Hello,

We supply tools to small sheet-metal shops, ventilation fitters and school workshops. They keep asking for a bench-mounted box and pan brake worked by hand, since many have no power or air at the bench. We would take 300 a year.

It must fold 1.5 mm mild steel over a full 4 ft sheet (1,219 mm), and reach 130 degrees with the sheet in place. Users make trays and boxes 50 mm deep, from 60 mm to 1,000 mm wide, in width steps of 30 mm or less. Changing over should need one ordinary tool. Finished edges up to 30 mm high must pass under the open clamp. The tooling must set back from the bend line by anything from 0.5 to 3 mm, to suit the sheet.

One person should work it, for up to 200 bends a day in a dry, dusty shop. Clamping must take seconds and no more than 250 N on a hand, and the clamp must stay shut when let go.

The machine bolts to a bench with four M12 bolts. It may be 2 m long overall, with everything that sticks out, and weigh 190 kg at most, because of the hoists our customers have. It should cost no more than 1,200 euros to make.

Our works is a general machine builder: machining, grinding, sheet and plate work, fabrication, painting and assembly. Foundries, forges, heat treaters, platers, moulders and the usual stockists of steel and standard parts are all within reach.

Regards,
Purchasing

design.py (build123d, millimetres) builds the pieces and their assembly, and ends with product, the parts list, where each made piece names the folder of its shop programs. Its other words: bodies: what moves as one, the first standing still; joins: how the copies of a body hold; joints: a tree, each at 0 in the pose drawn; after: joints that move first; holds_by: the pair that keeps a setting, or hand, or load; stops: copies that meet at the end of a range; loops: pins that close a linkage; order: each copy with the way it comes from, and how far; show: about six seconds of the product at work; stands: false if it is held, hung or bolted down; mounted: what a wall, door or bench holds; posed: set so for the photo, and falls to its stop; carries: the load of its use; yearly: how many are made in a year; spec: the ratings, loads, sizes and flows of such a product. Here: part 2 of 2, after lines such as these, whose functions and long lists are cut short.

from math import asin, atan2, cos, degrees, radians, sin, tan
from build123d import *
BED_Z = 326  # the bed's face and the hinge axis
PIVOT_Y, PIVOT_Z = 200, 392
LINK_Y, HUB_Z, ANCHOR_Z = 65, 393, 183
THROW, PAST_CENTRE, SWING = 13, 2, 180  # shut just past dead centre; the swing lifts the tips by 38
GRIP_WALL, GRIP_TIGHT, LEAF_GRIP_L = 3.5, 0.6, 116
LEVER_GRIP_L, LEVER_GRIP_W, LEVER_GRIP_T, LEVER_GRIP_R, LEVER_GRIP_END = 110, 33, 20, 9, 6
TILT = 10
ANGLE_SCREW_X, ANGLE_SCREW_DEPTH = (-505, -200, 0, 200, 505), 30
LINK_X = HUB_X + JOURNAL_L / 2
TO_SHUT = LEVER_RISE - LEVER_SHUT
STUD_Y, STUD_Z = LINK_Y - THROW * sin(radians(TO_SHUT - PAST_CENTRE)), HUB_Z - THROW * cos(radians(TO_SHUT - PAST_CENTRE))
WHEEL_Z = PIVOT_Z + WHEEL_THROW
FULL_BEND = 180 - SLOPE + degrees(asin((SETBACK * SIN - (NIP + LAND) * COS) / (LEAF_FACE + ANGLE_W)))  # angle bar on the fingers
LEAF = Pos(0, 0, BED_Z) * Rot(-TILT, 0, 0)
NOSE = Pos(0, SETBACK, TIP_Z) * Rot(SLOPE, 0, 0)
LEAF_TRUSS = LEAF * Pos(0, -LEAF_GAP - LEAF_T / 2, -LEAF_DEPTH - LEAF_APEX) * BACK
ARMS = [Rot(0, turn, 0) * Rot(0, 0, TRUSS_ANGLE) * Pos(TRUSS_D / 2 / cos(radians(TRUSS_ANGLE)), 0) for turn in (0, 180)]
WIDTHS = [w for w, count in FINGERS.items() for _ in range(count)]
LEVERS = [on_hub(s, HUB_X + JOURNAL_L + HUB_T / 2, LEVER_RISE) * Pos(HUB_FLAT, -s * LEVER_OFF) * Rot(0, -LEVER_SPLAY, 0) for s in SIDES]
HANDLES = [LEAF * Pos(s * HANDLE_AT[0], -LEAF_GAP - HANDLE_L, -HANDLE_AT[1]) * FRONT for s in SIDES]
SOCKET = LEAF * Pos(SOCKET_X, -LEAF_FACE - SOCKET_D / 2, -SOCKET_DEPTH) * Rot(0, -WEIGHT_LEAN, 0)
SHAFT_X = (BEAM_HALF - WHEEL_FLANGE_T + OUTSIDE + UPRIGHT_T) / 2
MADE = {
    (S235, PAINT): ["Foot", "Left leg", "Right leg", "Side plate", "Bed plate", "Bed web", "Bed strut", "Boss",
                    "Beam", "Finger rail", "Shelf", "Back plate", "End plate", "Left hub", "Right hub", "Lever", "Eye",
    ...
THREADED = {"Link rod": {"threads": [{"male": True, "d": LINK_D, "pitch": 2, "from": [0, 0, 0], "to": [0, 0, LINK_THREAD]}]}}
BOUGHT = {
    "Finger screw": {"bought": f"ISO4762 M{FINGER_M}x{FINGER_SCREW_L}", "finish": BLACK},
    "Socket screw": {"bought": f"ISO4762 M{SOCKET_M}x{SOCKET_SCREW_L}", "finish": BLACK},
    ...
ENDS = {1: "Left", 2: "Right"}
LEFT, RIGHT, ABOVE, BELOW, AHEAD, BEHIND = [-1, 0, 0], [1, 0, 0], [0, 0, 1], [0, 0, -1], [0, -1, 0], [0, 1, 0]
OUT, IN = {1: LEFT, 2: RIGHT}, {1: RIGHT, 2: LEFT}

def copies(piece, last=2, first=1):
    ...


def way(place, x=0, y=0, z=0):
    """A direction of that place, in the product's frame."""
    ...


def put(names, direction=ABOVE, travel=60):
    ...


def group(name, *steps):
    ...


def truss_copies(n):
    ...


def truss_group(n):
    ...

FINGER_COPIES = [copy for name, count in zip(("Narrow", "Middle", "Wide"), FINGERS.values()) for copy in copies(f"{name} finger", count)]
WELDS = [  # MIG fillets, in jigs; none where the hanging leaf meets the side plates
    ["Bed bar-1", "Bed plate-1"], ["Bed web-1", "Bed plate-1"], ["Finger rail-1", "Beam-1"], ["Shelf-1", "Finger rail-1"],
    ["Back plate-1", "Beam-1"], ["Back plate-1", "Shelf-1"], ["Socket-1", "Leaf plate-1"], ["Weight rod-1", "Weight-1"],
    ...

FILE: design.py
PRESSED = [pair for n, end in ENDS.items() for pair in (
    [f"Hinge bush-{2 * n - 1}", f"Outer cheek-{n}"], [f"Hinge bush-{2 * n}", f"Inner cheek-{n}"], [f"Hub bush-{n}", f"{end} hub-1"],
    [f"Sleeve ring-{n}", f"Eye-{n}"], [f"Lever grip-{n}", f"Lever-{n}"], [f"Leaf grip-{n}", f"Leaf handle-{n}"])]

product = {
    "name": "Bench box and pan brake, 48 in",
    "yearly": 300,

    "pieces": {name: {"folder": name.lower().replace(" ", "_"), "material": material, "finish": finish}
               | THREADED.get(name, {}) for (material, finish), names in MADE.items() for name in names} | BOUGHT,
    "bodies": {
        # The rear shafts, with their washers and split pins, only lie in the uprights' slots, and one rises when its lever alone is opened
        "stand": ["Bed plate-1"],
        # With its screw slack, each finger slides along the rail or comes off
        "clamping leaf": ["Beam-1", "Finger rail-1", "Shelf-1", "Back plate-1", *truss_copies(2), *FINGER_COPIES, *copies("Finger clamp", len(WIDTHS)), *copies("Finger screw", len(WIDTHS)),
                          *[c for p in ("End plate", "Stud", "Stud washer", "Wave washer", "Stud nut", "Cap nut", "Lock screw") for c in copies(p)]],
        # With the socket screws slack, the counterweight's rod slides out by up to 36
        "bending leaf": ["Leaf plate-1", "Angle bar-1", "Socket-1", "Weight rod-1", "Weight-1", "Truss post-3", "Truss nut-3", *copies("Hinge bush", 4),
                         *copies("Angle screw", len(ANGLE_SCREW_X)), *copies("Angle washer", len(ANGLE_SCREW_X)),
                         *[c for p in ("Outer cheek", "Inner cheek", "Leaf truss rod", "Leaf handle", "Leaf grip", "Socket screw") for c in copies(p)]],
        # Left and right wheel, link and handle are not tied to each other: each is worked by itself
        "setback wheels": copies("Setback wheel"),
        # The pressure nuts run on the links' threads and set the nip from nothing to the thickest sheet
        "links": [*copies("Stop peg", 4), *copies("Pressure nut", 4), *[c for p in ("Eye", "Sleeve ring", "Link rod", "Anchor") for c in copies(p)]],
        "handles": ["Left hub-1", "Right hub-1", *[c for p in ("Hub bush", "Lever", "Lever grip") for c in copies(p)]],
    },
    "joins": [[*pair, "weld"] for pair in WELDS] + [[*pair, "press"] for pair in PRESSED],
    "joints": [
        {"name": "bend", "type": "hinge", "on": "stand", "moves": "bending leaf", "at": [0, 0, BED_Z], "axis": LEFT, "range": [-TILT, FULL_BEND - TILT], "holds_by": "hand", "posed": True},
        # The links only rock about 4 degrees, as the eccentrics lead them
        {"name": "rock", "type": "hinge", "on": "stand", "moves": "links", "at": [-LINK_X, LINK_Y, ANCHOR_Z], "axis": LEFT},
        {"name": "clamp", "type": "hinge", "on": "links", "moves": "handles", "at": [-LINK_X, LINK_Y, HUB_Z], "axis": LEFT,
         "range": [-TO_SHUT, SWING - TO_SHUT], "holds_by": ["Wave washer-1", "Left hub-1"]},
        {"name": "lift", "type": "hinge", "on": "stand", "moves": "setback wheels", "at": [-SHAFT_X, PIVOT_Y, PIVOT_Z], "axis": LEFT},
        # The wheels turn all round, and only while the lock screws are slack
        {"name": "setback", "type": "hinge", "on": "setback wheels", "moves": "clamping leaf", "at": [-SHAFT_X, PIVOT_Y, WHEEL_Z], "axis": LEFT,
         "range": [-180, 180], "after": {"clamp": 90}, "holds_by": ["Lock screw-1", "Setback wheel-1"]},
    ],
    "loops": [{"between": ["handles", "clamping leaf"], "at": [-LINK_X, STUD_Y, STUD_Z], "axis": LEFT}],
    "stops": [{"joint": "bend", "at": -TILT, "between": ["Leaf plate-1", "Side plate-1"]},
              {"joint": "bend", "at": FULL_BEND - TILT, "between": ["Angle bar-1", "Wide finger-1"]},
              {"joint": "clamp", "at": -TO_SHUT, "between": ["Lever-1", "Stop peg-1"]},
              {"joint": "clamp", "at": SWING - TO_SHUT, "between": ["Lever-1", "Stop peg-2"]}],
    "order": [
        *[truss_group(n) for n in (1, 2)],
        group("truss 3", {"put": ["Truss post-3"]}, put("Truss nut-3", way(LEAF_TRUSS, y=1)), *[put(f"Leaf truss rod-{n}", way(LEAF_TRUSS * ARMS[n - 1], x=1)) for n in ENDS]),
        # The three beams are welded, straightened and ground while their ends are open to the wheel
        group("bed", {"put": ["Bed plate-1"]}, put("Bed bar-1"), put("Bed web-1", BELOW), put(copies("Bed strut"), BELOW), put("@truss 1", BEHIND, 200)),
        group("apron", {"put": ["Leaf plate-1"]}, put("@truss 3", way(LEAF, z=-1)), put("Socket-1", way(LEAF, y=-1))),
        group("box beam", {"put": ["Beam-1"]}, *[put(name, way(NOSE, z=-1)) for name in ("Finger rail-1", "@truss 2", "Back plate-1")], put("Shelf-1", BEHIND, 150)),
        # Side plates, cheeks and end plates follow, on mandrels that their jigs hold true to the ground edges
        group("stand", {"put": ["@bed"]},
              *[step for n, end in ENDS.items() for step in (
                  put(f"Side plate-{n}", OUT[n]), put(f"Upright-{n}", OUT[n]), put(f"{end} leg-1", BEHIND, 220), put(f"Foot-{n}", BELOW), put(f"Boss-{n}", OUT[n]))]),
        group("bending leaf", {"put": ["@apron"]}, put(copies("Leaf handle"), way(LEAF, y=-1)), put(copies("Inner cheek"), way(LEAF, z=1)), *[put(f"Outer cheek-{n}", OUT[n]) for n in ENDS],
              *[step for n in ENDS for step in (put(f"Hinge bush-{2 * n}", IN[n], 25), put(f"Hinge bush-{2 * n - 1}", OUT[n]),
                                                put(f"Leaf grip-{n}", way(HANDLES[n - 1], z=1), LEAF_GRIP_L))]),
        group("clamping leaf", {"put": ["@box beam"]},
              *[step for n in ENDS for step in (put(f"End plate-{n}", OUT[n]), put(f"Stud-{n}", OUT[n]))],
              *[put(f"Setback wheel-{n}", IN[n], 25) for n in ENDS], put(copies("Lock screw"), BEHIND),
              *[step for i, name in enumerate(FINGER_COPIES, 1) for step in (put(name, way(NOSE, z=1)), put(f"Finger clamp-{i}", way(NOSE, y=-1, z=-1), 30), put(f"Finger screw-{i}", way(NOSE, z=1)))]),
        *[part for n, end in ENDS.items() for part in (
            group(f"{end} link", {"put": [f"Eye-{n}"]}, put(f"Link rod-{n}", BELOW), put(copies("Stop peg", 2 * n, 2 * n - 1), OUT[n]), put(f"Sleeve ring-{n}", OUT[n]),
                  put(f"Pressure nut-{2 * n - 1}", BELOW, 90), put(f"Anchor-{n}", BELOW, 90), put(f"Pressure nut-{2 * n}", BELOW)),
            group(f"{end} handle", {"put": [f"{end} hub-1"]}, put(f"Lever-{n}", way(LEVERS[n - 1], x=1)), put(f"Hub bush-{n}", IN[n]), put(f"Lever grip-{n}", way(LEVERS[n - 1], x=1), LEVER_GRIP_L)))],
        group("counterweight", {"put": ["Weight-1"]}, put("Weight rod-1", way(SOCKET, z=-1))),
        {"put": ["@stand"]},
        put("@bending leaf", AHEAD, 150), *[put(f"Hinge shaft-{n}", OUT[n], 70) for n in ENDS], put(copies("Set screw")),
        put("Angle bar-1", way(LEAF, y=-1)), *[put(copies(piece, len(ANGLE_SCREW_X)), way(LEAF, y=-1)) for piece in ("Angle washer", "Angle screw")],

        put("@clamping leaf", ABOVE, 150),
        *[step for n, end in ENDS.items() for step in (
            put(f"Rear shaft-{n}", OUT[n], 80), put(f"Shaft washer-{2 * n - 1}", IN[n], 20), put(f"Shaft washer-{2 * n}", OUT[n]), put(copies("Split pin", 2 * n, 2 * n - 1), BEHIND, 40),
            put(f"Stud washer-{n}", OUT[n], 70), put(f"@{end} link", OUT[n], 80), put(f"@{end} handle", OUT[n], 80),
            *[put(f"{piece}-{n}", OUT[n]) for piece in ("Wave washer", "Stud nut", "Cap nut")])],
        put("@counterweight", way(SOCKET, z=1), 130), put(copies("Socket screw"), way(LEAF, y=-1)),
    ],
    "show": [{"move": {"bend": bend, "clamp": clamp, "setback": setback}, "seconds": seconds} for bend, clamp, setback, seconds in (
        (-TILT, 150, 0, 1.3), (-TILT, 150, 90, 0.4), (-TILT, 150, 0, 0.4), (-TILT, -TO_SHUT, 0, 1.2), (118, -TO_SHUT, 0, 1.6), (0, -TO_SHUT, 0, 1.2), (0, 0, 0, 0.3))],
    # Fingers and bed press on each other through the sheet; the links carry it, not the legs
    "carries": [{"on": ["Bed bar-1"], "newtons": 10000}, {"on": FINGER_COPIES, "newtons": 10000, "way": ABOVE}],
    "spec": {"grams": 155000, "loads": [{"joint": "bend", "newton_metres": 200}, {"joint": "clamp", "newtons": 250}]},
    "stands": False,
    "mounted": copies("Foot"),
}
